**Product**
A hand-cranked rotary table for milling and drilling machines. It works both lying flat and standing upright.

**Who needs it and why**
Small machine shops and training shops need to cut hole circles, arcs, flats and gear teeth on machines without a powered turning axis.

**What it must do**
- Turn work by hand through any angle, readable to 30 seconds of arc.
- Feed work round during a cut of 25 Nm, with at most 60 N on the crank handle.
- Hold a set angle against the same 25 Nm.
- Stay put when the operator lets go of the crank.
- Let the operator free the table and spin it by hand while centring work, without tools.

**Loads and size**
- Work: 40 kg lying flat, 20 kg upright.
- Work surface: at least 130 mm across.
- Height of the work surface above the machine table, lying flat: at most 90 mm.
- Centre height upright: at most 120 mm.
- Length, over handles in any position: at most 450 mm.
- Mass: at most 12 kg, as one person lifts it onto the machine.

**What it must fit**
- Machine tables up to 250 mm deep, with lengthwise T-slots 14 mm wide and 50 mm apart, one along the middle, and M12 bolts. Controls may overhang the front edge.
- The shop's M8 T-bolts for 10 mm slots (DIN 650).
- Morse taper 2 centres and arbors, pulled in by a drawbar.

**Environment**
Chips, coolant and iron dust. It is oiled once a shift with an ordinary oil gun.

**Business**
- 1,500 a year.
- Middle price: cost matters, but not ahead of a true-running table.
- Processes and suppliers are open.

# The design

**What the loads come to**

The 40 kg of work presses down with 400 N. If that load rides on a ring of about 66 mm radius at a friction of 0.1, it adds 2.6 Nm to the 25 Nm cut. The drive must therefore turn 27.6 Nm. Upright, 200 N hangs sideways on the table's bearing. None of this is heavy for iron; stiffness, play and reading matter more than strength.

**One body with two feet**

A flat table bolted to an angle plate would also stand upright. But one 160 x 160 x 20 mm leg of such a plate weighs 3.7 kg, and it needs two. I cast a second foot onto the base instead, 161 mm wide, 72 mm high and 20 mm thick, square to the sole.

The table is 150 mm across. With the foot's face 105 mm from the axis, there is room for M12 nuts between foot and table. The foot's two slots are 31 x 17 mm on 106 mm centres, so bolts fit anywhere from 43.5 to 62.5 mm either side of the middle. That covers slots 50 mm apart. Lying flat, one M12 bolt goes into a 15 mm fork. Each mounting face has a 14 mm keyway for two tenons, which line the table up with the machine's middle slot.

The fork's bolt sits only 23 mm from the lug's outer edge, so alone it would let the far end lift under the cutter. A second M12 screw goes down through a 14 mm hole between drum and foot, into the next machine slot, 183 mm from that edge. From its middle to the foot is 12.6 mm, too little for a spanner. It is therefore a cap screw 65 mm long in a T-nut, turned with a hexagon key from above; both must come in the box, but aren't in the parts list yet. Its head stays below the work surface. The worm's housing leaves no room for another on the crank's side.

**Ninety to one**

A single-start worm on a 90-tooth wheel gives 4 degrees a turn. With 40 teeth a turn would be 9 degrees, and 30 seconds would be only 0.16 mm on a 55 mm dial; with 90 it is 0.36 mm. The dial has 120 ticks of two minutes. Vernier ticks 5.5 degrees apart, against two dial ticks at 6 degrees, split this into steps of 20 seconds, or 0.24 mm.

Module 1 gives a 90 mm wheel, and I pair it with a 14 mm worm. The tooth force is 27.6 Nm / 45 mm = 613 N; I size for 630 N. The lead angle is atan(1/14) = 4.1 degrees, so the work cannot drive the worm back while friction stays above 0.067.

The wheel is aluminium bronze, with throated teeth that touch the worm along lines. The worm shaft is 42CrMo4, turned from tempered bar and nitrided. Nitriding distorts little, so the worm can be cut to size first.

**Getting the worm out of the teeth**

A slide would need guideways, a gib and a screw. An eccentric sleeve needs one bored hole. The sleeve is 32 mm across, with its 17 mm bore 2.5 mm off centre, in ductile iron. A 60 degree swing, 30 degrees either side of vertical, moves the worm 2.5 mm out and leaves it at the same height. Its tips then clear the wheel's throat by 0.35 mm.

A dog-point screw in a cross slot stops the swing at both ends and sets the depth of mesh. A lock screw with a cross bar holds the sleeve, so no tool is needed.

The worm overhangs its bearing by 30 mm, so sleeve and shaft go in from one side as a unit. The price is about 0.03 mm of bending at full cut: 630 N x tan(20 degrees) = 230 N on an 11 mm neck gives 0.014 mm, and the thrust's couple about as much again.

**Thrust, and a crank that stays put**

Turning the worm against 630 N takes 630 N x 7 mm x tan(10.2 degrees) = 0.79 Nm, or 20 N at a crank radius of 40 mm. Bearing friction comes on top. For clockwise cranking, the working direction, a needle thrust bearing takes the thrust. Anticlockwise, a plain collar does.

A wave washer presses with 66 N beside that path. Its drag, 66 N x 0.1 x (18 + 9.5) mm = 180 Nmm, exceeds the estimated 80 Nmm from the grip's weight.

**Where the controls go**

The worm lies 28.5 mm above the sole, so the 55 mm dial and vernier clear the machine's table by 1 mm. A 60 mm pair would not fit. The handwheel is 100 mm across and hangs 21.5 mm below the sole; the grip at its lowest hangs 23.8 mm below. The wheel therefore starts 158 mm from the table's axis, beyond the 125 mm to the edge of the deepest machine table.

**A wide rim for tilt, a spigot for centre**

The spigot runs in a bore 24 mm long with 0.03 mm play. Alone it would let the table's edge rise by 0.03 / 24 x 75 = 0.09 mm. So a flat rim from 56 mm radius out to the table's edge carries weight and tilt. A steel plate under the hub stops lift; four screws pull it and four set screws push, which sets its play.

**Clamping at the edge**

Two C45 blocks press on the lower wall of a groove in the table's edge. With 150 N at 43 mm, an M8 bolt pulls about 4.8 kN, of which 47 % reaches the lip. Two clamps, each rubbing at the lip (72 mm radius) and on the rim (66 mm), hold 2 x 2.26 kN x 0.1 x (72 + 66) mm = 62 Nm. The T-slot floors lie 1 mm above that wall, so the slots do not break it.

**Making 1,500 a year**

- Base and table are sand-cast iron. The base needs about 1.5 degrees of draft, mostly 3 mm fillets, and 2.5 mm of stock on sole, foot and rim. Its rim and bore are finished in one setting, as are the table's spigot and underside.
- The wheel is turned from cast bronze tube and its teeth are milled in one holding. This is slow; a plunged hob shaped like the worm would be quicker.
- The handwheel is cast, turned all over and broached. The eccentric sleeve is turned from bar and bored off centre.
- Flange, plate, vernier, dial, grip, stud, bolts, lock screw and levers are turned from free-cutting steel, then plated or blackened. The clamp blocks are milled, and the pointer is laser-cut.
- Screws, nuts, thrust bearing, wave washer, key, tenons, plugs, snap ring and ball oilers are bought.

**Order of assembly**

1. Fit oilers and plugs. Press the wheel onto the table, screw it down and lower the table into the base.
2. Fit the retaining plate from below and set its play.
3. Slide the sleeve over the worm shaft. Push both in with the worm swung out, then swing it into mesh.
4. Fit flange, stop screw and lock screw, then vernier ring, thrust bearing, shaft nuts and wave washer.
5. Fit shift lever, key, dial, handwheel, stud and grip.
6. Fit clamps, pointer and tenons.

**Check against the brief**

- Reading to 30 seconds: met, at 20. True indexing accuracy is still to be measured.
- True running: not shown. The spigot's 0.03 mm play lets the table shift, so runout has to be measured.
- 60 N on the handle at 25 Nm: to be tested; estimated at 36 N clockwise and 51 N anticlockwise.
- Holding 25 Nm: met by calculation, at 62 Nm.
- Staying put: to be tested. Fresh oil and vibration could bring friction near 0.067, so the clamps should be tight for every fixed cut.
- Freeing without tools: met. Cross bar, shift lever and clamp levers turn by hand, and the worm clears the wheel by 0.35 mm.
- Loads of 40 and 20 kg: to be tested for tilt.
- Work surface: met, 148 mm inside the edge chamfer, for 130.
- Height: met, 80 mm of 90. Centre height: met, 105 mm of 120.
- Length: met, 405 mm of 450 with the clamp lever at its farthest.
- Mass: missed, at an estimated 14.5 kg. The solid foot, the drum wall of about 20 mm and the large handwheel cause it, and at least 2.5 kg must come off them before release. The rim must keep its width, so whether they can spare that much is still to be checked. How far foot and wall can be hollowed from below, beside sleeve, keyways, clamp screws and the second M12 screw, has to be worked out first; the model does not have this cut.
- Machine slots: met, with M12 bolts in slots 50 mm apart and 14 mm tenons. M8 T-bolts: met, in 10 mm slots with 17 x 7 mm of room for the bolt's head.
- Morse taper 2: the socket is drawn, the drawbar isn't. Lying flat, the drawbar must go in from below before the base is bolted down, and its head has only 6 mm of height under the retaining plate. A standard M10 hexagon head takes 6.4 mm, so a lower one must be designed, wide enough to bear round the plate's 18 mm bore.
- Oil gun: met, but missed when one job covers the table's oiler for longer than a shift. For that the spigot needs a second feed through the base, which the model lacks. One oiler feeds the spigot; the other feeds sleeve, rim and worm. The first lies in the table's top, so it is oiled before work covers it.
- Chips, coolant and iron dust: to be tested. Worm and wheel are enclosed, but the bare iron faces need oil against rust.
- Price: not costed.

Weak spots:

- Backlash of 0.08 mm is about 6 minutes at the table, so angles are approached from one side.
- Cranking hard against tight clamps brings the bronze teeth near their estimated limit. Their root stress under such a pull must be worked out before release, and the module raised if it is too high.
- Upright, the rim weeps a little oil; a seal there is still to be designed. The grip clears the foot's plane by only 0.7 mm, and crosses it if cranked with the worm swung out. It hits nothing there, as it turns outside the handwheel, which itself starts 158 mm out, past the machine table's edge at 125 mm.

design.py (build123d, millimetres) builds the pieces and their assembly, and ends with product, the parts list, where each made piece names the folder of its shop programs. Its other words: bodies: what moves as one, the first standing still; joins: how the copies of a body hold; joints: a tree, each at 0 in the pose drawn; after: joints that move first; holds_by: the pair that keeps a setting, or hand, or load; flexible: thin and springy; stops: copies that meet at the end of a range; couples: gears, screws, belts and cables; order: each copy with the way it comes from, and how far; show: about six seconds of the product at work; stands: false if it is held, hung or bolted down; mounted: what a wall, door or bench holds; comes_out: pulls right out; carries: the load of its use; yearly: how many are made in a year; spec: the ratings, loads, sizes and flows of such a product; fills: oil, gas, sand, potting or vacuum in a vessel, not drawn. Part 1 of 2:

FILE: design.py
"""Horizontal and vertical rotary table, 150 mm, 90:1. The table turns about z, the worm lies along x."""
from functools import cache
from math import acos, atan2, cos, degrees, hypot, pi, radians, sin, sqrt, tan

from build123d import *


EDGE, LEAD_EDGE = 0.5, 0.3      # usual chamfer, and that beside a narrow shoulder
PLAY = 0.03                     # running fits, taken off the shaft
SLIP = 0.02                     # keyed seats, taken off the shaft
TIGHT = 0.04                    # the wheel's press fit, added to its register
EASY = 0.05                     # turned seats in turned bores, taken off the shaft
PITCH = {3: 0.5, 4: 0.7, 5: 0.8, 6: 1, 8: 1.25, 10: 1.5, 16: 1}
CLEAR = {3: 3.4, 5: 5.5, 6: 6.6}  # clearance holes
SCREWS, SCREW_TURN = 4, 45      # on each bolt circle

# Table
TABLE_R, TOP_Z, RIM_Z, TABLE_TURN = 75, 80, 48, -94
GROOVE_R, GROOVE_Z, GROOVE_W = 69, 62, 4
RINGS, RING_W = (23, 36.5, 50, 63.5), 2
SLOTS, SLOT_END, SLOT_EDGE = 3, 29, 1.2
THROAT, HEAD_W, HEAD_H, SLOT_DEPTH = 10, 17, 7, 17  # T-slot 10, DIN 650
MT2_D, MT2_TAPER = 17.78, 0.04995                   # Morse taper 2, DIN 228
SPIGOT_D, SPIGOT_Z, REGISTER_D, REGISTER_Z = 45, 12.5, 54, 43
WHEEL_THREAD, PLATE_THREAD = 9, 11
OILER_R, OILER_TURN, OILER_WELL, OILER_SINK = 24.5, -66, 11, 4
OILER_D, OILER_L, OILWAY_D = 6, 6, 3
SLANT_D, SLANT_TILT, SLANT_L, SPIGOT_OIL_Z, SPIGOT_OIL_W, CROSS_L = 4, 11, 47, 30, 4, 6
TICK_W, TICK_DEPTH = 0.2, 0.15
TABLE_TICKS = (6, 3, 3, 3, 3, 4.5, 3, 3, 3, 3)      # lengths over ten degrees

# Worm gearing
MODULE, TEETH, WORM_D, PRESSURE, BACKLASH = 1, 90, 14, 20, 0.08
LEAD = pi * MODULE
WORM_Y, WORM_Z, WORM_L = (MODULE * TEETH + WORM_D) / 2, 28.5, 28
WORM_TIP, WORM_ROOT = WORM_D / 2 + MODULE, WORM_D / 2 - 1.25 * MODULE
WHEEL_R, THROAT_R = MODULE * (TEETH / 2 + 1.5), WORM_D / 2 - MODULE
WHEEL_W, WHEEL_BODY, WHEEL_CUP, WHEEL_WEB, WHEEL_PCD = 10, 43, 38, 4.5, 66
WHEEL_H = RIM_Z - WORM_Z + WHEEL_W / 2

# Eccentric sleeve: it swings the worm 2.5 out of mesh
THROW, SWING = 2.5, 60
SLEEVE_Y, SLEEVE_Z = WORM_Y + THROW * sin(radians(SWING / 2)), WORM_Z - THROW * cos(radians(SWING / 2))
SLEEVE_D, SLEEVE_X, NECK_D, NECK_X, NOSE_D, NOSE_X = 32, 30, 29.5, 109.5, 24, 121.5
BANDS = (43, 63), (72, 80)      # turned 1 smaller: for oil, and for the lock screw's tip
STOP_X, STOP_FLOOR, STOP_SLOT, STOP_L, DOG_D, DOG_L, NOSE_FLAT = 92, 10.5, 6.5, 25, 5.5, 4, 11.5
STOP_TIP = (STOP_FLOOR + DOG_D / 2 * sin(radians(SWING / 2))) / cos(radians(SWING / 2))

# Base
STOCK, DRAFT, BLEND = 2.5, 1.5, 3
DRUM_R, SKIRT_R, SKIRT_H, CLEAR_R = 77, 88.5, 14, 76
LUG_W, LUG_Y, FORK_W, FORK_Y, SEAT_W, SEAT_Z = 69, -111, 15, -88, 28, 16.5
FOOT_W, FOOT_H, FOOT_Y, CENTRE_HEIGHT, WEB_Z, SCALLOP_R = 161, 72, 85, 105, 43.5, 91
BOLT_X, BOLT_Z, BOLT_SLOT = 53, 58.5, (31, 17)
HOLD_AT, HOLD_D, HOLD_SEAT = (-50, 72.4), 14, (22, 1)   # second M12 screw for lying flat, over the next machine slot
HOUSING_R, BOSS_X, OILER_X, LOCK_X = 27, 101, 61, 76
HOUSING_Z = SLEEVE_Z + HOUSING_R
PAD_TURN, PAD_R, PAD_W, PAD_Z, PAD_UNDER, PAD_THREAD, RIB_R = -16.5, 101, 31, 51, 28, 15, 84
CAVITY_R, CAVITY_Z, HUB_R, HUB_Z, CORED_R = 56, 12, 30, 36, 19
OIL_GROOVE_R, FEED_TURN, FEED_L, JET_D, JET_TILT, JET_L = 65, 46, 10, 2, 40, 14
RECESS_D, RECESS_Z, BORE_X, POCKET_D, POCKET_X, STOP_SEAT_Y, STOP_SEAT_D = 64, 12, SLEEVE_X - 0.5, 28, -17, 78.5, 20
PLUG_R, PLUG_TURNS, PLUG_M, PLUG_PITCH, PLUG_L, PLUG_SINK = 46.5, (150, -30), 8, 1, 8, 1
TENON_W, TENON_H, TENON_L, TENON_SINK, TENON_THREAD = 14, 10, 22, 6.5, 10  # slot tenons for a T-slot 14, DIN 650
KEYWAY_DEPTH, KEYWAY_TOP, SOLE_TENONS, FOOT_TENONS = 4, 62, (-62, 78), (13, 42)
POINTER_TURN, POINTER_R, POINTER_Z, POINTER_W, POINTER_H, POINTER_TIP, POINTER_T = -45, 75.3, 39.5, 17, 9, (6, 5), 0.8
RIVET_D, RIVET_L, RIVET_SPAN = 2.5, 6, 9.5

# Retaining plate
PLATE_D, PLATE_T, PLATE_BORE, PLATE_PCD = 60, 6, 18, 32

# Flange, vernier, dial, handwheel and grip
FLANGE_D, FLANGE_T, FLANGE_PCD, FLANGE_SINK, FLANGE_THREAD = 46, 9, 38, (6, 4), 8
VERNIER_HUB, VERNIER_HUB_L, VERNIER_L, VERNIER_SCREWS, VERNIER_TICKS, VERNIER_STEP = 40, 7.5, 15, (30, -60), 7, 5.5
VERNIER_X = BOSS_X + FLANGE_T
SCALE_X, RING_SCREW_X, RING_SCREW_L = VERNIER_X + VERNIER_L, VERNIER_X + VERNIER_HUB_L / 2, 6
SHIFT_TURN, SHIFT_D, SHIFT_L, SHIFT_THREAD = 143, 5, 16, 7
DIAL_X = SCALE_X + 0.25         # the same play is left toward the handwheel
DIAL_D, DIAL_L, DIAL_TICKS, DIAL_GROUPS, DIAL_SCREW = 55, 32.5, (6.5, 4.5, 4.5, 4.5, 4.5), 24, (19, 82)
KNURL_Z, KNURL_DEPTH, KNURL_TEETH, KNURL_GROOVE = 22, 0.3, 120, 0.7
HAND_D, HAND_X, HAND_W, HAND_ROUND, DISH_R, DISH_FLOOR, DISH_DEPTH, CRANK_R = 100, 158, 17, 1.5, 31.5, 25, 10, 40
STUD_D, STUD_L, STUD_AF, STUD_FLAT, STUD_THREAD, STUD_RELIEF = 16, 15.5, 14, 11, 15, 3.1
PIN_D, PIN_PLAY, PIN_L, RING_Z, RING_WIRE, RING_ROOT, GRIP_GAP, LEAD_IN = 10, 0.12, 30, 10, 0.8, 4.1, 0.3, (1, 2.5)
GRIP = [(8, 0), (6.9, 13), (7.2, 19), (12.3, 45), (2, 82), (0, 83)]

# Worm shaft, along x from the middle of the worm
JOURNAL_D, JOURNAL_L, COLLAR_D, COLLAR_L, WORM_NECK, WORM_BEVEL = 17, 25, 21, 5, 11, 1.5
NUT_M, NUT_T, NUT_RELIEF, END_M, END_RELIEF, CENTRE_L = 16, 8, 7.2, 10, 3.9, 2.6
THRUST_D, NEEDLES_T, WASHER_T, THRUST_SINK = 30, 3, 2.75, (31, 3)  # AXK 1730 between an AS and an LS washer
THRUST_X = SCALE_X - THRUST_SINK[1]
NUT_X = THRUST_X + NEEDLES_T + WASHER_T
RELIEFS = (SLEEVE_X + JOURNAL_L, NECK_X - JOURNAL_L), (NECK_X, NOSE_X)  # turned 1 smaller: for oil, and under the ring screws
WAVE_BORE, WAVE_D, WAVE_T, WAVES, WAVE_GAP, WAVE_PRESS = 33, 39.5, 0.5, 3, 2, 0.3  # 3.5 high when free, 66 N as fitted
HUB_D, HUB_X, HUB_BORE, SHOULDER_X = 40, SCALE_X + WAVE_GAP, 31, 145
FLOOR_X, END_X = HAND_X + HAND_W - DISH_DEPTH, 182
SEAT_D, KEY_X, KEY_W, KEY_L, KEY_SINK, KEY_RISE = 12, 154, 4, 14, 2.5, 1.8  # DIN 6885 A 4 x 4

# Clamps and lock screw
CLAMP_R, BLOCK_R, BLOCK_W, BLOCK_TOP, LIP_R, HEEL_R, BLOCK_HOLE, BLOCK_EDGE = 85, 98, 26, 65.6, GROOVE_R + 0.3, 95, 8.4, 1
KNOB_D, KNOB_H, KNOB_THREAD, CLAMP_L, CLAMP_SWING = 14, 13.5, 20, 27, 60
LEVER_D, LEVER_L, LEVER_THREAD, BALL_D, LEVER_TURNS = 8, 43, 10, 13, (91, 247)
LEVER_BACK = degrees(acos(((TABLE_R + BALL_D / 2) ** 2 - CLAMP_R ** 2 - LEVER_L ** 2) / (2 * CLAMP_R * LEVER_L)))  # the ball meets the table
LOCK_L, BAR_D, BAR_L, BAR_TURN = 24, 4, 32, 16


def chamfered(points):
    """The corners of an outline; a third number chamfers that corner."""
    out = []
    for k, point in enumerate(points):
        here = Vector(*point[:2])
        if len(point) == 2:
            out.append(point)
        else:
            out += [tuple(here + (Vector(*points[j][:2]) - here).normalized() * point[2])[:2] for j in (k - 1, (k + 1) % len(points))]
    return out


def section(points, plane=Plane.XZ):
    """A closed outline on a plane; on XZ it is the (radius, z) section of a turned piece."""
    return plane * Face(Wire.make_polygon(chamfered(points)))


def radial(r, turn, z):
    """A place on a cylinder, with its z pointing outward."""
    return Rot(0, 0, turn) * Pos(r, 0, z) * Rot(0, 90, 0)


def bolt_circle(d, turn=SCREW_TURN):
    return PolarLocations(d / 2, SCREWS, turn)


def drilled(d, depth, thread=0, thread_depth=0, point=140):
    """Cuts a hole with its drill point down from the current places; a thread is drawn at its major diameter."""
    with BuildPart(mode=Mode.PRIVATE) as hole:
        mouth = [(thread / 2, 1), (thread / 2, -thread_depth), (d / 2, -thread_depth)] if thread else [(d / 2, 1)]
        revolve(section([(0, 1), *mouth, (d / 2, -depth), (0, -depth - d / 2 / tan(radians(point / 2)))]), Axis.Z)
    add(hole.part, mode=Mode.SUBTRACT)


def tapped(m, depth):
    """Cuts a blind tapped hole, drilled three pitches deeper than its thread."""
    drilled(m - PITCH[m], depth + 3 * PITCH[m], m, depth)


def reamed(d, depth):
    drilled(d - 0.2, depth + 1, d, depth)


def tip(m, length):
    """The section of a thread's chamfered end, at z = -length."""
    return [(0, -length), (m / 2, -length, 0.7 * PITCH[m])]


@cache
def cast_base():
    """The base as cast, with stock on the faces that are machined."""
    sole, lean = Plane.XY.offset(-STOCK), tan(radians(DRAFT))
    with BuildPart() as skirt:
        with BuildSketch(sole) as plan:
            Circle(SKIRT_R)
            Rectangle(LUG_W, -LUG_Y, align=(Align.CENTER, Align.MAX))
            fillet(plan.vertices().filter_by(lambda v: v.Y < -TABLE_R), 6)
        extrude(amount=SKIRT_H + STOCK, taper=DRAFT)
        fillet(skirt.edges().group_by(Axis.Z)[-1], 2.5)
        Cylinder(DRUM_R - 1, 2 * SKIRT_H, align=(Align.CENTER, Align.CENTER, Align.MIN))
        fillet(skirt.edges(Select.NEW), 5)
    with BuildPart() as seat:
        with BuildSketch(Plane.XY.offset(SKIRT_H - 3)) as plan:
            with Locations((0, LUG_Y + 0.6)):
                Rectangle(SEAT_W, FORK_Y - LUG_Y + SEAT_W / 2, align=(Align.CENTER, Align.MIN))
            fillet(plan.vertices().group_by(Axis.Y)[-1], SEAT_W / 2 - 1)
            fillet(plan.vertices().group_by(Axis.Y)[0], 3)
        extrude(amount=SEAT_Z - SKIRT_H + 3, taper=DRAFT)
        fillet(seat.edges().group_by(Axis.Z)[-1], 1.5)
    with BuildPart() as pad:
        profile = [(70, 8), (RIB_R, 8), (RIB_R - 0.4, PAD_UNDER - 4), (PAD_R + 0.6, PAD_UNDER), (PAD_R, PAD_Z + STOCK), (70, PAD_Z + STOCK)]
        revolve(section(profile).rotate(Axis.Z, -30), Axis.Z, 60)
        sides = [(-PAD_W / 2 - 1.5, 0), (PAD_W / 2 + 1.5, 0), (PAD_W / 2, 56), (-PAD_W / 2, 56)]
        extrude(section(sides, Plane.YZ), 110, dir=(1, 0, 0), mode=Mode.INTERSECT)
        fillet(pad.edges().filter_by(lambda e: e.center().X > RIB_R + 6 and e.center().Z < PAD_Z), 2)
    with BuildPart() as housing:
        with BuildSketch(Plane.YZ):
            with BuildLine():
                arch = CenterArc((SLEEVE_Y, SLEEVE_Z), HOUSING_R, DRAFT, 180 - 2 * DRAFT)
                half = HOUSING_R / cos(radians(DRAFT)) + lean * (SLEEVE_Z + STOCK)
                Polyline(arch @ 1, (SLEEVE_Y - half, -STOCK), (SLEEVE_Y + half, -STOCK), arch @ 0)
            make_face()
        extrude(amount=BOSS_X + STOCK + 0.5)
        draft(housing.faces().sort_by(Axis.X)[-1], sole, 1)
        fillet(housing.faces().sort_by(Axis.X)[-1].edges().filter_by(lambda e: e.center().Z > 0), 5.5)
    with BuildPart() as base:
        with BuildSketch(Plane.YZ) as foot:
            back = CENTRE_HEIGHT + STOCK
            Polygon((49, -STOCK), (back + 1, -STOCK), (back - 0.5, FOOT_H), (FOOT_Y + 0.6, FOOT_H), (FOOT_Y, WEB_Z), (50, WEB_Z), align=None)
            fillet(foot.vertices().filter_by(lambda v: v.Y == WEB_Z), BLEND)
        extrude(amount=FOOT_W / 2, both=True)
        with BuildSketch(Plane.XZ) as face:
            Polygon((-FOOT_W / 2, -STOCK), (FOOT_W / 2, -STOCK), (FOOT_W / 2 - 1.5, FOOT_H), (1.5 - FOOT_W / 2, FOOT_H), align=None)
            fillet(face.vertices().group_by(Axis.Y)[-1], 6)
        extrude(amount=-back - 2, mode=Mode.INTERSECT)
        # Scallop, clear of the table
        with BuildSketch(Plane.XZ) as scallop:
            Polygon((0, WEB_Z + 4), (SCALLOP_R, WEB_Z + 4), (SCALLOP_R + 0.8, TOP_Z), (0, TOP_Z), align=None)
            fillet(scallop.vertices().sort_by_distance((SCALLOP_R, WEB_Z))[0], BLEND)
        revolve(axis=Axis.Z, mode=Mode.SUBTRACT)
        add(housing)
        fillet(base.edges(Select.NEW).filter_by(lambda e: e.center().Z > 0), BLEND)
        revolve(section([(0, -STOCK), (DRUM_R, -STOCK), (DRUM_R - 1.8, 60), (0, 60)]), Axis.Z)
        fillet(base.edges(Select.NEW).filter_by(lambda e: e.center().Z > 0), BLEND)
        with PolarLocations(0, 2, PAD_TURN):
            add(pad)
        fillet(base.edges(Select.NEW).filter_by(lambda e: 9 < e.center().Z < PAD_Z - 1), BLEND)
        add(skirt)
        add(seat)
        # Fork in the lug
        with BuildSketch(sole):
            with Locations((0, FORK_Y - 15)):
                SlotCenterToCenter(30, FORK_W, rotation=90)
        extrude(amount=SEAT_Z + 2 * STOCK, taper=-DRAFT, mode=Mode.SUBTRACT)
        # Gear room round the hub
        top = RIM_Z + STOCK
        with BuildSketch(Plane.XZ) as room:
            Polygon((0, -STOCK), (CORED_R, -STOCK), (CORED_R + 1.3, HUB_Z + STOCK), (HUB_R, HUB_Z + STOCK), (HUB_R + 0.7, RECESS_Z + 6),
                    (RECESS_D / 2 + 6, RECESS_Z + 6), (RECESS_D / 2 + 6.4, CAVITY_Z), (CAVITY_R - 1.4, CAVITY_Z), (CAVITY_R, top), (CLEAR_R - 0.4, top),
                    (CLEAR_R, 61), (0, 61), align=None)
            fillet(room.vertices().filter_by(lambda v: 0 < v.Y < HUB_Z), BLEND)
        revolve(axis=Axis.Z, mode=Mode.SUBTRACT)
    return base.part


# Places of holes in the base, each with its z pointing out of the metal
DOWN = Rot(180, 0, 0)
JET_AT = Pos(0, OIL_GROOVE_R, RIM_Z) * Rot(-JET_TILT, 0, 0)
PLUGS_AT = [Rot(0, 0, turn) * Pos(PLUG_R, 0, 0) * DOWN for turn in PLUG_TURNS]
ON_SOLE = [Pos(0, y, KEYWAY_DEPTH) * DOWN for y in SOLE_TENONS]
ON_FOOT = [Pos(0, CENTRE_HEIGHT - KEYWAY_DEPTH, z) * Rot(-90, 0, 0) for z in FOOT_TENONS]


@cache
def make_base():
    on_sleeve = Plane.YZ.location * Pos(SLEEVE_Y, SLEEVE_Z, BOSS_X)
    with BuildPart() as base:
        add(cast_base())
        # Sole, upright face and boss face
        with Locations((BOSS_X, CENTRE_HEIGHT, 0)):
            Box(300, 300, 100, align=(Align.MAX, Align.MAX, Align.MIN), mode=Mode.INTERSECT)
        # Bearing rim, hub, spigot bore and the recess for the retaining plate
        revolve(section([(0, 0), (RECESS_D / 2, 0), (RECESS_D / 2, RECESS_Z), (SPIGOT_D / 2, RECESS_Z), (SPIGOT_D / 2, HUB_Z, EDGE),
                         (HUB_R + 3, HUB_Z), (HUB_R + 3, RIM_Z), (CLEAR_R, RIM_Z), (CLEAR_R, TOP_Z), (0, TOP_Z)]), Axis.Z, mode=Mode.SUBTRACT)
        with Locations((0, 0, RIM_Z)):
            Torus(OIL_GROOVE_R, RING_W / 2, mode=Mode.SUBTRACT)
            # The oil gun feeds the groove from the sleeve's band
            with PolarLocations(OIL_GROOVE_R, 1, FEED_TURN):
                Hole(OILWAY_D / 2, FEED_L)
        # A finer hole leads oil from the groove onto the worm; it gathers in the gear room as a bath
        with Locations(JET_AT):
            Hole(JET_D / 2, JET_L)
        # Plugs: upright, the bath is filled at the upper one to the level of the lower; lying flat, they drain it
        with Locations(*PLUGS_AT):
            Hole(PLUG_M / 2, CAVITY_Z + 1)
        # Keyways in line with the table's axis; the two tenons go into whichever face is bolted down
        with Locations((0, FORK_Y, 0)):
            Box(TENON_W, CENTRE_HEIGHT - FORK_Y, KEYWAY_DEPTH, align=(Align.CENTER, Align.MIN, Align.MIN), mode=Mode.SUBTRACT)
        with BuildSketch(Plane.XZ.offset(-CENTRE_HEIGHT)):
            SlotOverall(2 * KEYWAY_TOP, TENON_W, rotation=90)
        extrude(amount=KEYWAY_DEPTH, mode=Mode.SUBTRACT)
        with Locations(*ON_SOLE, *ON_FOOT):
            tapped(6, TENON_THREAD)
        # Clamp pads
        with Locations((0, 0, PAD_Z)), PolarLocations(CLAMP_R, 2, PAD_TURN):
            Box(50, 50, 5, align=(Align.CENTER, Align.CENTER, Align.MIN), mode=Mode.SUBTRACT)
            tapped(8, PAD_THREAD)
        # Bolt slots in the upright foot
        with BuildSketch(Plane.XZ.offset(-CENTRE_HEIGHT)):
            with Locations((-BOLT_X, BOLT_Z), (BOLT_X, BOLT_Z)):
                SlotOverall(*BOLT_SLOT)
        extrude(amount=CENTRE_HEIGHT - FOOT_Y + 1, mode=Mode.SUBTRACT)
        # Second screw hole for lying flat, with a seat for its head
        with Locations((*HOLD_AT, WEB_Z - HOLD_SEAT[1])):
            Cylinder(HOLD_SEAT[0] / 2, 5, align=(Align.CENTER, Align.CENTER, Align.MIN), mode=Mode.SUBTRACT)
            Hole(HOLD_D / 2, WEB_Z)
        # Sleeve bore, worm pocket and flange screws
        with Locations(on_sleeve):
            Hole(SLEEVE_D / 2, BOSS_X - BORE_X)
            Hole(POCKET_D / 2, BOSS_X - POCKET_X)
            with bolt_circle(FLANGE_PCD):
                tapped(3, FLANGE_THREAD)
        with Locations(Pos(STOP_X, STOP_SEAT_Y, SLEEVE_Z) * Rot(-90, 0, 0)):
            Cylinder(STOP_SEAT_D / 2, 5, align=(Align.CENTER, Align.CENTER, Align.MIN), mode=Mode.SUBTRACT)
            Hole(4, STOP_SEAT_Y - SLEEVE_Y)
        # Lock screw and oiler
        with Locations((LOCK_X, SLEEVE_Y, HOUSING_Z)):
            Hole(3, HOUSING_R)
        with Locations((OILER_X, SLEEVE_Y, HOUSING_Z)):
            reamed(OILER_D, OILER_L + 1)
            Hole(OILWAY_D / 2, HOUSING_R)
        # Seat of the pointer
        with Locations(radial(POINTER_R, POINTER_TURN, POINTER_Z)):
            with Locations((POINTER_H / 2 + 0.5, 0, 0)):
                Box(20, 30, 3, align=(Align.MAX, Align.CENTER, Align.MIN), mode=Mode.SUBTRACT)
            with GridLocations(0, RIVET_SPAN, 1, 2):
                drilled(RIVET_D, RIVET_L + 1, point=118)
    return base.part


def tick(r, turn):
    """The section of a tick: a vee in a cylinder."""
    vee = (r - TICK_DEPTH, 0), (r + TICK_DEPTH, -TICK_W), (r + TICK_DEPTH, TICK_W)
    return [tuple(Vector(corner).rotate(Axis.Z, turn))[:2] for corner in vee]


def ticks(r, z, way, marks):
    """Cuts (angle, length) ticks into a cylinder, from its edge at z, upward or downward by way."""
    add([Solid.extrude(section(tick(r, turn), Plane.XY.offset(z)), (0, 0, way * length)) for turn, length in marks], mode=Mode.SUBTRACT)


TABLE_MARKS = list(enumerate(TABLE_TICKS * (360 // len(TABLE_TICKS))))
SLANT_AT = Rot(0, 0, OILER_TURN) * Pos(OILER_R, 0, TOP_Z - OILER_SINK - OILER_L / 2) * Rot(0, SLANT_TILT, 0)
CROSS_AT = radial(SPIGOT_D / 2, OILER_TURN, SPIGOT_OIL_Z)


@cache
def make_table():
    spigot, register, mouth = (SPIGOT_D - PLAY) / 2, (REGISTER_D + TIGHT) / 2, MT2_D / 2
    with BuildPart() as table:
        revolve(section([(mouth - MT2_TAPER * (TOP_Z - SPIGOT_Z) / 2, SPIGOT_Z), (spigot, SPIGOT_Z, 1), (spigot, REGISTER_Z), (register, REGISTER_Z, EDGE),
                         (register, RIM_Z), (TABLE_R, RIM_Z), (TABLE_R, GROOVE_Z), (GROOVE_R, GROOVE_Z), (GROOVE_R, GROOVE_Z + GROOVE_W),
                         (TABLE_R, GROOVE_Z + GROOVE_W), (TABLE_R, TOP_Z, 1), (mouth, TOP_Z, 1)]), Axis.Z)
        for r in RINGS:
            revolve(section([(r - RING_W / 2, TOP_Z), (r, TOP_Z - RING_W / 2), (r + RING_W / 2, TOP_Z)]), Axis.Z, mode=Mode.SUBTRACT)
        with BuildPart(mode=Mode.PRIVATE) as slot:
            floor, half = TOP_Z - SLOT_DEPTH, THROAT / 2
            shape = section([(0, floor), (HEAD_W / 2, floor), (HEAD_W / 2, floor + HEAD_H), (half, floor + HEAD_H),
                             (half, TOP_Z - SLOT_EDGE), (half + SLOT_EDGE, TOP_Z), (0, TOP_Z)], Plane.YZ.offset(SLOT_END))
            extrude(shape, TABLE_R, dir=(1, 0, 0))
            mirror(about=Plane.XZ)
            revolve(shape, Axis((SLOT_END, 0, 0), (0, 0, 1)), 180)
        with PolarLocations(0, SLOTS):
            add(slot, mode=Mode.SUBTRACT)
        with Locations((0, 0, TOP_Z)), PolarLocations(OILER_R, 1, OILER_TURN):
            Hole(OILER_WELL / 2, OILER_SINK)
            reamed(OILER_D, OILER_SINK + OILER_L + 1)
        # The oilway slants into the spigot, and a cross hole leads it to a groove in the bearing
        for at, d, depth in (SLANT_AT, SLANT_D, SLANT_L), (CROSS_AT, OILWAY_D, CROSS_L):
            with Locations(at):
                drilled(d, depth, point=118)
        with BuildSketch(Plane.XZ), Locations((spigot, SPIGOT_OIL_Z)):
            Rectangle(1, SPIGOT_OIL_W)
        revolve(axis=Axis.Z, mode=Mode.SUBTRACT)
        # Screws of the wheel and the retaining plate
        for z, circle, depth in (RIM_Z, WHEEL_PCD, WHEEL_THREAD), (SPIGOT_Z, PLATE_PCD, PLATE_THREAD):
            with Locations(Pos(0, 0, z) * DOWN), bolt_circle(circle):
                tapped(5, depth)
        ticks(TABLE_R, RIM_Z, 1, TABLE_MARKS)
    return table.part


def wheel_flank(z, side):
    """Root, middle and tip of the flank that the worm rolls into the wheel, at z from its middle plane."""
    pitch_r, slope, points = MODULE * TEETH / 2, tan(radians(PRESSURE)), []
    root, top = sqrt((WORM_TIP + 0.4 * MODULE) ** 2 - z ** 2), WORM_Y - WHEEL_R - 0.2
    for u in root, (root + top) / 2, top:       # from the worm's axis toward the wheel
        r = hypot(u, z)
        along = side * ((LEAD + BACKLASH) / 4 - (r - WORM_D / 2) * slope) + MODULE / 2 * atan2(z, u)
        touch = (u - WORM_D / 2) / (side * slope * u / r + MODULE / 2 * z / r ** 2)
        points.append(Vector(WORM_Y - u, touch).rotate(Axis.Z, degrees((along - touch) / pitch_r)))
    return points


@cache
def make_worm_wheel():
    """A bronze cup, teeth down; they are throated, and touch the worm along lines"""
    with BuildPart() as wheel:
        revolve(section([(WHEEL_CUP, 0, EDGE), (WHEEL_R, 0, EDGE), (WHEEL_R, WHEEL_W), (WHEEL_BODY, WHEEL_W), (WHEEL_BODY, WHEEL_H, EDGE),
                         (REGISTER_D / 2, WHEEL_H, EDGE), (REGISTER_D / 2, WHEEL_H - WHEEL_WEB), (WHEEL_CUP, WHEEL_H - WHEEL_WEB)]), Axis.Z)
        with Locations((0, 0, WHEEL_W / 2)):
            Torus(WORM_Y, THROAT_R, mode=Mode.SUBTRACT)
        with BuildPart(mode=Mode.PRIVATE) as gap:
            for k in range(-3, 4):
                z = k * (WHEEL_W / 2 + 0.1) / 3
                with BuildSketch(Plane.XY.offset(WHEEL_W / 2 + z)):
                    with BuildLine():
                        left, right = [ThreePointArc(*wheel_flank(z, side)) for side in (-1, 1)]
                        Line(left @ 0, right @ 0)
                        Line(left @ 1, right @ 1)
                    make_face()
            loft()
        with PolarLocations(0, TEETH):
            add(gap, mode=Mode.SUBTRACT)
        with bolt_circle(WHEEL_PCD):
            Hole(CLEAR[5] / 2)
    return wheel.part


def make_retaining_plate():
    """Four screws draw it up and four set screws stand it off the spigot"""
    with BuildPart() as plate:
        revolve(section([(PLATE_BORE / 2, 0), (PLATE_D / 2, 0, EDGE), (PLATE_D / 2, PLATE_T, EDGE), (PLATE_BORE / 2, PLATE_T)]), Axis.Z)
        with bolt_circle(PLATE_PCD):
            Hole(CLEAR[5] / 2)
        with bolt_circle(PLATE_PCD, 0):
            Hole(5 / 2)
    return plate.part


@cache
def make_worm_shaft():
    """Right-hand worm, thrust collar, two journals, bearing seat, M16 x 1 for the lock nuts, keyed seat and M10 end"""
    journal, seat, end, collar = (JOURNAL_D - PLAY) / 2, (SEAT_D - SLIP) / 2, WORM_L / 2, SLEEVE_X - PLAY
    half_gap = lambda r: (LEAD + BACKLASH) / 4 + (r - WORM_D / 2) * tan(radians(PRESSURE))
    with BuildPart() as shaft:
        centre = CENTRE_L * tan(radians(30))    # it is ground between centres
        worm = [(0, CENTRE_L - end), (centre, -end), (WORM_TIP, -end, WORM_BEVEL), (WORM_TIP, end - 2 * WORM_BEVEL), (WORM_TIP - WORM_BEVEL, end), (WORM_NECK / 2, end)]
        thrust = [(WORM_NECK / 2, collar - COLLAR_L), (COLLAR_D / 2, collar - COLLAR_L, EDGE), (COLLAR_D / 2, collar), (journal - 0.5, collar), (journal - 0.5, collar + 2)]
        journals = [(journal, collar + 2), *[point for a, b in RELIEFS for point in ((journal, a), (journal - 0.5, a + 2), (journal - 0.5, b - 2), (journal, b))]]
        nuts = [(journal, NUT_X - 0.5, LEAD_EDGE), (NUT_RELIEF, NUT_X - 0.5), (NUT_RELIEF, NUT_X + 1.5), (NUT_M / 2, NUT_X + 1.5), (NUT_M / 2, SHOULDER_X, EDGE),
                (seat, SHOULDER_X), (seat, FLOOR_X - 2)]
        tail = [(END_RELIEF, FLOOR_X - 2), (END_RELIEF, FLOOR_X + 1), (END_M / 2, FLOOR_X + 1), (END_M / 2, END_X, 1), (centre, END_X), (0, END_X - CENTRE_L)]
        revolve(section(worm + thrust + journals + nuts + tail), Axis.Z)
        with BuildPart(mode=Mode.PRIVATE) as turn:
            over = WORM_TIP + 0.3
            groove = section([(WORM_ROOT, -half_gap(WORM_ROOT)), (over, -half_gap(over)), (over, half_gap(over)), (WORM_ROOT, half_gap(WORM_ROOT))])
            sweep(groove, Edge.make_helix(LEAD, LEAD, WORM_D / 2), is_frenet=True)
        for k in range(-5, 5):
            add(Pos(0, 0, k * LEAD) * turn.part, mode=Mode.SUBTRACT)
        with BuildSketch(Plane.XZ.offset(KEY_SINK - SEAT_D / 2)):
            with Locations((0, KEY_X)):
                SlotOverall(KEY_L, KEY_W, rotation=90)
        extrude(amount=-KEY_W, mode=Mode.SUBTRACT)
    return shaft.part


def make_eccentric_sleeve():
    """Bore and nose lie off centre toward +y; the stop slot faces +x"""
    body, neck = (SLEEVE_D - PLAY) / 2, (NECK_D - 0.1) / 2
    bands = [point for a, b in BANDS for point in ((body, a - 2), (body - 0.5, a), (body - 0.5, b), (body, b + 2))]
    with BuildPart() as sleeve:
        revolve(section([(0, SLEEVE_X), (body, SLEEVE_X, EDGE), *bands, (body, BOSS_X - PLAY), (neck, BOSS_X - PLAY), (neck, NECK_X), (0, NECK_X)]), Axis.Z)
        with BuildSketch(Plane.XY.offset(NECK_X)):
            with Locations((0, THROW)):
                Circle((NOSE_D - EASY) / 2)
        extrude(amount=NOSE_X - NECK_X)
        chamfer(sleeve.edges().sort_by(Axis.Z)[-1], EDGE)
        with Locations((0, THROW, NOSE_X)):
            Hole(JOURNAL_D / 2)
        chamfer(sleeve.faces().sort_by(Axis.Z)[0].inner_wires()[0].edges(), EDGE)
        for x, z, width in (STOP_FLOOR, STOP_X, STOP_SLOT), (NOSE_FLAT, RING_SCREW_X, 5):
            with Locations((x, 0, z)):
                Box(SLEEVE_D, SLEEVE_D, width, align=(Align.MIN, Align.CENTER, Align.CENTER), mode=Mode.SUBTRACT)
        with Locations(radial(body, 90 - SWING / 2, OILER_X)):
            Hole(OILWAY_D / 2, 8)
    return sleeve.part


def make_sleeve_flange():
    with BuildPart() as flange:
        revolve(section([(NECK_D / 2, 0, EDGE), (FLANGE_D / 2, 0, EDGE), (FLANGE_D / 2, FLANGE_T, EDGE), (NECK_D / 2, FLANGE_T)]), Axis.Z)
        with Locations((0, 0, FLANGE_T)), bolt_circle(FLANGE_PCD):
            CounterBoreHole(CLEAR[3] / 2, FLANGE_SINK[0] / 2, FLANGE_SINK[1])
    return flange.part


VERNIER_MARKS = [(90 + (k - 3) * VERNIER_STEP, 4.5 if k % 3 else 6) for k in range(VERNIER_TICKS)]  # 20 seconds a tick


def make_vernier_ring():
    """It also takes the worm's thrust from the needle bearing to the flange, so that the shaft nuts set the end play of shaft and sleeve together."""
    with BuildPart() as ring:
        revolve(section([(NOSE_D / 2, 0, EDGE), (VERNIER_HUB / 2, 0, EDGE), (VERNIER_HUB / 2, VERNIER_HUB_L), (DIAL_D / 2, VERNIER_HUB_L, EDGE),
                         (DIAL_D / 2, VERNIER_L), (NOSE_D / 2, VERNIER_L)]), Axis.Z)
        # Recess for the bearing
        with Locations((0, 0, VERNIER_L)):
            Hole(THRUST_SINK[0] / 2, THRUST_SINK[1])
        with Locations(*[radial(VERNIER_HUB / 2, turn, VERNIER_HUB_L / 2) for turn in VERNIER_SCREWS]):
            Hole(2, VERNIER_HUB / 2)
        with Locations(radial(VERNIER_HUB / 2, SHIFT_TURN, VERNIER_HUB_L / 2)):
            Hole(SHIFT_D / 2, VERNIER_HUB / 2)
        ticks(DIAL_D / 2, VERNIER_L, -1, VERNIER_MARKS)
    return ring.part


def make_shift_lever():
    """Screwed home on its thread's run-out, like a stud."""
    with BuildPart() as lever:
        revolve(section([*tip(SHIFT_D, SHIFT_THREAD), (SHIFT_D / 2, SHIFT_L, 1), (0, SHIFT_L)]), Axis.Z)
    return lever.part


DIAL_MARKS = [(k * 360 / DIAL_GROUPS / len(DIAL_TICKS), length) for k, length in enumerate(DIAL_TICKS * DIAL_GROUPS)]


def make_dial():
    """120 ticks of two minutes; the band beyond the groove is knurled."""
    r = DIAL_D / 2
    with BuildPart() as dial:
        revolve(section([(HUB_D / 2, 0), (r, 0), (r, KNURL_Z - 1), (r - KNURL_GROOVE, KNURL_Z - 1), (r - KNURL_GROOVE, KNURL_Z),
                         (r, KNURL_Z), (r, DIAL_L, 1), (HUB_D / 2, DIAL_L, EDGE)]), Axis.Z)
        with Locations(radial(r, DIAL_SCREW[1], DIAL_SCREW[0])):
            Hole(2, r)
        with BuildPart(mode=Mode.PRIVATE) as vee:
            with BuildSketch(Plane.XY.offset((KNURL_Z + DIAL_L) / 2)):
                Polygon((r - KNURL_DEPTH, 0), (r + 0.2, -0.5), (r + 0.2, 0.5), align=None)
            extrude(amount=(DIAL_L - KNURL_Z) / 2 + 0.8, dir=(0, 0.3, 1), both=True)
        with PolarLocations(0, KNURL_TEETH):
            add(vee, mode=Mode.SUBTRACT)
        ticks(r, 0, 1, DIAL_MARKS)
    return dial.part


def make_handwheel():
    """Its back lies on z = 0. The hub seats on the shaft's shoulder, and reaches over the lock nuts to the wave washer"""
    hub, end, shoulder, floor = (HUB_D - EASY) / 2, HUB_X - HAND_X, SHOULDER_X - HAND_X, HAND_W - DISH_DEPTH
    with BuildPart() as wheel:
        revolve(section([(SEAT_D / 2, shoulder, LEAD_EDGE), (HUB_BORE / 2, shoulder), (HUB_BORE / 2, end), (hub, end, EDGE), (hub, 0),
                         (HAND_D / 2, 0), (HAND_D / 2, HAND_W), (DISH_R, HAND_W), (DISH_FLOOR, floor), (SEAT_D / 2, floor)]), Axis.Z)
        fillet(wheel.edges().filter_by(GeomType.CIRCLE).group_by(SortBy.RADIUS)[-1], HAND_ROUND)
        Box(SEAT_D / 2 + KEY_RISE, KEY_W, 60, align=(Align.MIN, Align.CENTER, Align.CENTER), mode=Mode.SUBTRACT)
        with Locations((CRANK_R, 0, 0)):
            Hole(4)
    return wheel.part


def make_grip_stud():
    """The pin and its groove, into which the snap ring gives way"""
    pin, groove = (PIN_D - PIN_PLAY) / 2, STUD_L + GRIP_GAP + RING_Z
    relief = [(4, -2 * PITCH[8]), (STUD_RELIEF, -2 * PITCH[8]), (STUD_RELIEF, 0)]
    with BuildPart() as stud:
        revolve(section([*tip(8, STUD_THREAD), *relief, (STUD_D / 2, 0, EDGE), (STUD_D / 2, STUD_L, EDGE), (pin, STUD_L), (pin, groove - 0.5), (RING_ROOT, groove - 0.5),
                         (RING_ROOT, groove + 0.5), (pin, groove + 0.5), (pin, STUD_L + PIN_L, 1), (0, STUD_L + PIN_L)]), Axis.Z)
        with PolarLocations(STUD_AF / 2, 2):
            Box(5, STUD_D, STUD_FLAT, align=(Align.MIN, Align.CENTER, Align.MIN), mode=Mode.SUBTRACT)
    return stud.part


def make_grip():
    with BuildPart() as grip:
        with BuildSketch(Plane.XZ):
            with BuildLine():
                ThreePointArc(*GRIP[:3])
                ThreePointArc(*GRIP[2:5])
                TangentArc(GRIP[5], GRIP[4], tangent=(1, 0))
                Polyline(GRIP[5], (0, 0), GRIP[0])
            make_face()
        revolve(axis=Axis.Z)
        # Bore, lead-in and groove for the snap ring
        with Locations(DOWN):
            drilled(PIN_D, PIN_L + 2)
        Cone(PIN_D / 2 + LEAD_IN[0], PIN_D / 2, LEAD_IN[1], align=(Align.CENTER, Align.CENTER, Align.MIN), mode=Mode.SUBTRACT)
        with Locations((0, 0, RING_Z)):
            Cylinder((PIN_D + RING_WIRE) / 2, 1, mode=Mode.SUBTRACT)
    return grip.part


def make_clamp_block():
    """Drawn about the table's axis, with the heel on z = 0. The lip bears in the table's groove, whose root keeps the block from swivelling onto the scale."""
    top, lip = BLOCK_TOP - PAD_Z, GROOVE_Z - PAD_Z
    with BuildPart() as block:
        profile = [(LIP_R, top), (LIP_R, lip), (CLEAR_R, lip), (CLEAR_R, 1), (HEEL_R, 1), (HEEL_R, 0), (BLOCK_R, 0), (BLOCK_R, top)]
        revolve(section(profile).rotate(Axis.Z, -20), Axis.Z, 40)
        Box(2 * BLOCK_R + 2, BLOCK_W, 40, mode=Mode.INTERSECT)
        with Locations((CLAMP_R, 0, 0)):
            Hole(BLOCK_HOLE / 2)
        chamfer(block.edges().filter_by(Axis.Z).filter_by(lambda e: hypot(e.center().X, e.center().Y) > HEEL_R + 1), BLOCK_EDGE)
        chamfer(block.faces().sort_by(Axis.Z)[-1].outer_wire().edges(), BLOCK_EDGE)
    return block.part


def knob_screw(m, length, cross_hole):
    with BuildPart() as screw:
        revolve(section([*tip(m, length), (m / 2, 0), (KNOB_D / 2, 0, EDGE), (KNOB_D / 2, KNOB_H, 1), (0, KNOB_H)]), Axis.Z)
        with Locations(radial(0, 0, KNOB_H / 2)):
            Hole(cross_hole / 2)
    return screw.part


def make_clamp_bolt():
    return knob_screw(8, CLAMP_L, LEVER_D)


def make_lock_screw():
    return knob_screw(6, LOCK_L, BAR_D)


def make_clamp_lever():
    """Screwed home on its thread's run-out, into whichever side of the bolt's head leaves it room to swing."""
    reach = LEVER_L - KNOB_D / 2
    with BuildPart() as lever:
        revolve(section([*tip(LEVER_D, LEVER_THREAD), (LEVER_D / 2, reach), (0, reach)]), Axis.Z)
        with Locations((0, 0, reach)):
            Sphere(BALL_D / 2)
    return lever.part


def make_pointer():
    """Its tip is bent at assembly until it just clears the scale, and is drawn flat"""
    w, h = POINTER_W / 2, POINTER_H / 2
    with BuildPart() as pointer:
        with BuildSketch():
            Polygon((-w, -h), (w, -h), (w, h), (POINTER_TIP[0] / 2, h), (0, h + POINTER_TIP[1]), (-POINTER_TIP[0] / 2, h), (-w, h), align=None)
            with GridLocations(RIVET_SPAN, 0, 2, 1):
                Circle(RIVET_D / 2 + 0.1, mode=Mode.SUBTRACT)
        extrude(amount=POINTER_T)
    return pointer.part


# Bought parts

def socket_screw(outline, top, key):
    with BuildPart() as screw:
        revolve(section(outline), Axis.Z)
        with BuildSketch(Plane.XY.offset(top)):
            RegularPolygon(key / 2, 6, major_radius=False)
        extrude(amount=-0.7 * key, mode=Mode.SUBTRACT)
    return screw.part


def make_cap_screw(m, length, head, key):
    return socket_screw([(0, -length), (m / 2, -length, 0.12 * m), (m / 2, 0), (head / 2, 0), (head / 2, m, 0.08 * m), (0, m)], m, key)


def make_set_screw(m, length):
    return socket_screw([(0, -length), (m / 2, -length, 0.12 * m), (m / 2, 0), (0, 0)], 0, m / 2)


def make_stop_screw():
    return socket_screw([(0, -STOP_L), (DOG_D / 2, -STOP_L), (DOG_D / 2, DOG_L - STOP_L), (4, DOG_L - STOP_L, EDGE), (4, 0, EDGE), (0, 0)], 0, 4)


def make_nut(m, flats, height):
    with BuildPart() as nut:
        revolve(section([(m / 2, 0), (flats / 2, 0), (0.6 * flats, 0.07 * flats), (0.6 * flats, height - 0.07 * flats), (flats / 2, height), (m / 2, height)]), Axis.Z)
        with BuildSketch():
            RegularPolygon(flats / 2, 6, major_radius=False)
        extrude(amount=height, mode=Mode.INTERSECT)
    return nut.part


def turned(*outline):
    with BuildPart() as part:
        revolve(section(outline), Axis.Z)
    return part.part


def make_washer(bore, d, t):
    return turned((bore / 2, 0), (d / 2, 0), (d / 2, t), (bore / 2, t))


def make_key():
    with BuildPart() as key:
        with BuildSketch():
            SlotOverall(KEY_L, KEY_W)
        extrude(amount=KEY_W)
    return key.part


def make_tenon():
    with BuildPart() as tenon:
        Box(TENON_W - SLIP, TENON_L, TENON_H, align=(Align.CENTER, Align.CENTER, Align.MIN))
        chamfer(tenon.edges().filter_by(Axis.Y), EDGE)
        with Locations((0, 0, TENON_H)):
            CounterBoreHole(CLEAR[6] / 2, 5.5, TENON_SINK)
    return tenon.part


def make_wave_washer():
    """It stands between handwheel hub and vernier ring, drawn a little into the ring on which it presses"""
    rise = (WAVE_GAP + WAVE_PRESS - WAVE_T) / 2
    rims = [Edge.make_spline([Vector(d / 2, 0, rise * (1 - cos(radians(WAVES * turn)))).rotate(Axis.Z, turn) for turn in range(0, 360, 15)], periodic=True)
            for d in (WAVE_BORE, WAVE_D)]
    with BuildPart() as washer:
        extrude(Face.make_surface_from_curves(*rims), WAVE_T, dir=(0, 0, 1))
    return washer.part


def make_oiler():
    with BuildPart() as oiler:
        r = OILER_D / 2
        revolve(section([(0, -OILER_L), (r, -OILER_L, EDGE), (r, 0), (r + 0.5, 0), (r + 0.5, 1, EDGE), (1.5, 1), (1.5, 0), (0, 0)]), Axis.Z)
        Sphere(1.4)
    return oiler.part


def make_drive_screw():
    with BuildPart() as screw:
        with BuildSketch(Plane.XZ):
            with BuildLine():
                Polyline((0, 1.6), (0, -RIVET_L), (RIVET_D / 2, -RIVET_L), (RIVET_D / 2, 0), (2.3, 0))
                TangentArc((0, 1.6), (2.3, 0), tangent=(1, 0))
            make_face()
        revolve(axis=Axis.Z)
    return screw.part


def make_snap_ring():
    with BuildPart() as ring:
        Torus(PIN_D / 2, RING_WIRE / 2, major_angle=320)
    return ring.part

# Places. Lying flat, the dial clears the machine's table, and the handwheel overhangs its edge.
BASE_AT = Pos(0, 0, HAND_D / 2 - WORM_Z)
TABLE_AT = BASE_AT * Rot(0, 0, TABLE_TURN)
FACE_AT = TABLE_AT * Pos(0, 0, TOP_Z)
SHAFT_AT = BASE_AT * Plane.YZ.location * Pos(WORM_Y, WORM_Z, 0)     # z along the worm
SLEEVE_AT = BASE_AT * Plane.YZ.location * Pos(SLEEVE_Y, SLEEVE_Z, 0)
STUD_AT = SHAFT_AT * Pos(0, CRANK_R, HAND_X + HAND_W) * Rot(0, 0, -20)
STOP_AT = SLEEVE_AT * radial(0, 0, STOP_X)
LOCK_AT = BASE_AT * Pos(LOCK_X, SLEEVE_Y, SLEEVE_Z + (SLEEVE_D - PLAY) / 2 - 0.5 + LOCK_L) * Rot(0, 0, BAR_TURN)
POINTER_AT = BASE_AT * radial(POINTER_R, POINTER_TURN, POINTER_Z) * Rot(0, 0, 90)
PLATE_Z = RECESS_Z - PLAY - PLATE_T
PADS = [PAD_TURN, PAD_TURN + 180]
BOLTS_AT = [BASE_AT * Rot(0, 0, pad) * Pos(CLAMP_R, 0, BLOCK_TOP + PITCH[8] * CLAMP_SWING / 360) * Rot(0, 0, turn - pad)
            for pad, turn in zip(PADS, LEVER_TURNS)]

if __name__ == "__main__":
    wheel_screw, plate_screw, flange_screw = make_cap_screw(5, 12, 8.5, 4), make_cap_screw(5, 16, 8.5, 4), make_cap_screw(3, 12, 5.5, 2.5)
    adjuster, ring_screw, shaft_nut = make_set_screw(5, 6), make_set_screw(4, RING_SCREW_L), make_nut(NUT_M, 24, NUT_T)
    tenon, tenon_screw, plug = make_tenon(), make_cap_screw(6, 12, 10, 5), make_set_screw(PLUG_M, PLUG_L)
    block, bolt, lever, oiler, drive_screw = make_clamp_block(), make_clamp_bolt(), make_clamp_lever(), make_oiler(), make_drive_screw()
    assembly = Compound(children=[
        BASE_AT * make_base(),  # Base-1
        TABLE_AT * make_table(),  # Table-1
        TABLE_AT * Pos(0, 0, RIM_Z - WHEEL_H) * make_worm_wheel(),  # Worm wheel-1
        *[TABLE_AT * at * Pos(0, 0, RIM_Z - WHEEL_WEB) * DOWN * wheel_screw for at in bolt_circle(WHEEL_PCD)],  # Wheel screw
        TABLE_AT * Pos(0, 0, PLATE_Z) * make_retaining_plate(),  # Retaining plate-1
        *[TABLE_AT * at * Pos(0, 0, PLATE_Z) * DOWN * plate_screw for at in bolt_circle(PLATE_PCD)],  # Plate screw
        *[TABLE_AT * at * Pos(0, 0, SPIGOT_Z - 6) * DOWN * adjuster for at in bolt_circle(PLATE_PCD, 0)],  # Plate adjuster
        TABLE_AT * Rot(0, 0, OILER_TURN) * Pos(OILER_R, 0, TOP_Z - OILER_SINK) * oiler,  # Oiler-1
        BASE_AT * Pos(OILER_X, SLEEVE_Y, HOUSING_Z) * oiler,  # Oiler-2
        *[BASE_AT * at * Pos(0, 0, -PLUG_SINK) * plug for at in PLUGS_AT],  # Oil plug
        *[BASE_AT * at * tenon for at in ON_SOLE],  # Tenon
        *[BASE_AT * at * Pos(0, 0, TENON_H - TENON_SINK) * tenon_screw for at in ON_SOLE],  # Tenon screw
        SLEEVE_AT * Rot(0, 0, SWING / 2) * make_eccentric_sleeve(),  # Eccentric sleeve-1
        SLEEVE_AT * Pos(0, 0, BOSS_X) * make_sleeve_flange(),  # Sleeve flange-1
        *[SLEEVE_AT * at * Pos(0, 0, BOSS_X + FLANGE_T - FLANGE_SINK[1]) * flange_screw for at in bolt_circle(FLANGE_PCD)],  # Flange screw
        STOP_AT * Pos(0, 0, STOP_TIP + STOP_L) * make_stop_screw(),  # Stop screw-1
        STOP_AT * Pos(0, 0, STOP_SEAT_Y - SLEEVE_Y) * make_nut(8, 13, 4),  # Stop nut-1
        LOCK_AT * make_lock_screw(),  # Lock screw-1
        LOCK_AT * radial(-BAR_L / 2, 0, KNOB_H / 2) * turned((0, 0), (BAR_D / 2, 0, 0.4), (BAR_D / 2, BAR_L, 0.4), (0, BAR_L)),  # Cross bar-1
        SHAFT_AT * Pos(0, 0, VERNIER_X) * make_vernier_ring(),  # Vernier ring-1
        *[SHAFT_AT * radial(r + RING_SCREW_L, turn, RING_SCREW_X) * ring_screw for r, turn in zip((NOSE_FLAT, (NOSE_D - EASY) / 2), VERNIER_SCREWS)],  # Ring screw
        SHAFT_AT * radial(VERNIER_HUB / 2, SHIFT_TURN, RING_SCREW_X) * make_shift_lever(),  # Shift lever-1
        SHAFT_AT * make_worm_shaft(),  # Worm shaft-1
        SHAFT_AT * Pos(0, 0, THRUST_X) * make_washer(JOURNAL_D, THRUST_D, NEEDLES_T),  # Thrust bearing-1
        SHAFT_AT * Pos(0, 0, THRUST_X + NEEDLES_T) * make_washer(JOURNAL_D, THRUST_D, WASHER_T),  # Thrust washer-1
        *[SHAFT_AT * Pos(0, 0, NUT_X + k * NUT_T) * shaft_nut for k in (0, 1)],  # Shaft nut
        SHAFT_AT * Pos(0, 0, SCALE_X - WAVE_PRESS) * make_wave_washer(),  # Wave washer-1
        SHAFT_AT * radial(SEAT_D / 2 - KEY_SINK, 90, KEY_X) * make_key(),  # Key-1
        SHAFT_AT * Pos(0, 0, DIAL_X) * make_dial(),  # Dial-1
        SHAFT_AT * radial((HUB_D - EASY) / 2 + RING_SCREW_L, DIAL_SCREW[1], DIAL_X + DIAL_SCREW[0]) * ring_screw,  # Ring screw-3
        SHAFT_AT * Pos(0, 0, HAND_X) * Rot(0, 0, 90) * make_handwheel(),  # Handwheel-1
        SHAFT_AT * Pos(0, 0, FLOOR_X) * make_washer(10.5, 20, 2),  # Handwheel washer-1
        SHAFT_AT * Pos(0, 0, FLOOR_X + 2) * make_nut(END_M, 16, 8.4),  # Handwheel nut-1
        STUD_AT * make_grip_stud(),  # Grip stud-1
        STUD_AT * Pos(0, 0, STUD_L + GRIP_GAP + RING_Z) * make_snap_ring(),  # Snap ring-1
        STUD_AT * Pos(0, 0, STUD_L + GRIP_GAP) * make_grip(),  # Grip-1
        *[BASE_AT * Rot(0, 0, pad) * Pos(0, 0, PAD_Z) * block for pad in PADS],  # Clamp block
        *[at * bolt for at in BOLTS_AT],  # Clamp bolt
        *[at * radial(KNOB_D / 2, 0, KNOB_H / 2) * lever for at in BOLTS_AT],  # Clamp lever
        POINTER_AT * make_pointer(),  # Pointer-1
        *[POINTER_AT * Pos(side * RIVET_SPAN / 2, 0, POINTER_T) * drive_screw for side in (-1, 1)],  # Drive screw
    ])


def made(folder, material, finish, *threads):
    return {"folder": folder, "material": material, "finish": finish, **({"threads": list(threads)} if threads else {})}


def thread(male, m, at, length):
    """A thread that runs from a place along its -z."""
    return {"male": male, "d": m, "pitch": PITCH[m], "from": at.position, "to": (at * Pos(0, 0, -length)).position}


def copies(name, count):
    return [f"{name}-{k + 1}" for k in range(count)]


def put(names, way, travel, **more):
    return {"put": [names] if isinstance(names, str) else names, "from": way, "travel": travel, **more}


def way(at):
    return at.z_axis.direction


IRON, STEEL, BLACK = "cast iron", "free-cutting steel 11SMnPb30", "blackened steel"
NEEDLES = {"bought": "needle thrust bearing AXK 1730 with washers AS 1730 and LS 1730", "material": "bearing steel 100Cr6", "finish": "steel"}
X, Y, Z, UNDER = [1, 0, 0], [0, 1, 0], [0, 0, 1], [0, 0, -1]
BACKS = [LEVER_BACK + pad - turn for pad, turn in zip(PADS, LEVER_TURNS)]
ON_TABLE, ON_SLEEVE, ON_SHAFT = [(at * Pos(0, 0, z)).position for at, z in ((TABLE_AT, HUB_Z), (SLEEVE_AT, LOCK_X), (SHAFT_AT, LOCK_X))]

product = {
    "name": "Horizontal and vertical rotary table, 150 mm",
    "yearly": 1500,
    "pieces": {
        "Base": made("base", IRON, "#38383a paint", thread(False, 6, Pos(LOCK_X, SLEEVE_Y, HOUSING_Z), HOUSING_R - SLEEVE_D / 2),
                     thread(False, 8, Pos(STOP_X, STOP_SEAT_Y, SLEEVE_Z) * Rot(-90, 0, 0), STOP_SEAT_Y - SLEEVE_Y - SLEEVE_D / 2),
                     *[thread(False, 8, Rot(0, 0, pad) * Pos(CLAMP_R, 0, PAD_Z), PAD_THREAD) for pad in PADS]),
        "Table": made("table", IRON, "#cfcbc4 ground cast iron"),
        "Worm wheel": made("worm_wheel", "bronze CuAl10", "bronze"),
        "Retaining plate": made("retaining_plate", STEEL, BLACK),
        "Worm shaft": made("worm_shaft", "alloy steel 42CrMo4", BLACK),
        "Eccentric sleeve": made("eccentric_sleeve", "ductile iron GJS-600", "cast iron"),
        "Sleeve flange": made("sleeve_flange", STEEL, BLACK),
        "Vernier ring": made("vernier_ring", STEEL, "chrome", thread(False, SHIFT_D, radial(VERNIER_HUB / 2, SHIFT_TURN, VERNIER_HUB_L / 2), (VERNIER_HUB - NOSE_D) / 2)),
        "Shift lever": made("shift_lever", STEEL, "chrome", thread(True, SHIFT_D, Pos(), SHIFT_THREAD)),
        "Dial": made("dial", STEEL, "chrome"),
        "Handwheel": made("handwheel", IRON, "chrome", thread(False, 8, Pos(CRANK_R, 0, HAND_W), HAND_W)),
        "Grip stud": made("grip_stud", STEEL, "chrome", thread(True, 8, Pos(), STUD_THREAD)),
        "Grip": made("grip", STEEL, "chrome"),
        "Clamp block": made("clamp_block", "steel C45", "chrome"),
        "Clamp bolt": made("clamp_bolt", STEEL, "chrome", thread(True, 8, Pos(0, 0, KNOB_THREAD - CLAMP_L), KNOB_THREAD),
                           thread(False, LEVER_D, radial(KNOB_D / 2, 0, KNOB_H / 2), KNOB_D)),
        "Clamp lever": made("clamp_lever", STEEL, "chrome", thread(True, LEVER_D, Pos(), LEVER_THREAD)),
        "Lock screw": made("lock_screw", STEEL, BLACK, thread(True, 6, Pos(0, 0, KNOB_THREAD - LOCK_L), KNOB_THREAD)),
        "Pointer": made("pointer", "stainless steel 304", "stainless steel"),
        "Wheel screw": {"bought": "ISO4762 M5x12"},
        "Plate screw": {"bought": "ISO4762 M5x16"},
        "Plate adjuster": {"bought": "ISO4026 M5x6"},
        "Flange screw": {"bought": "ISO4762 M3x12", "finish": BLACK},
        "Ring screw": {"bought": "ISO4026 M4x6", "finish": BLACK},
        "Stop screw": {"bought": "dog point set screw ISO 4028 M8 x 25", "material": "steel", "finish": BLACK, "threads": [thread(True, 8, Pos(), STOP_L - DOG_L)]},
        "Stop nut": {"bought": "ISO4035 M8", "finish": BLACK},
        "Cross bar": {"bought": f"centre-grooved pin ISO 8743 {BAR_D} x {BAR_L}", "material": "steel", "finish": BLACK},
        "Thrust bearing": NEEDLES,
        "Thrust washer": NEEDLES,
        "Shaft nut": {"bought": "ISO4035 M16x1"},
        "Wave washer": {"bought": "wave spring washer 33 x 39.5 x 0.5, 3.5 high, 44 N/mm", "material": "spring steel", "finish": "steel", "flexible": True},
        "Key": {"bought": "parallel key DIN 6885 A 4 x 4 x 14", "material": "steel C45", "finish": "steel"},
        "Tenon": {"bought": "low slot tenon 14 x 10 x 22", "material": "steel", "finish": BLACK},
        "Tenon screw": {"bought": "ISO4762 M6x12"},
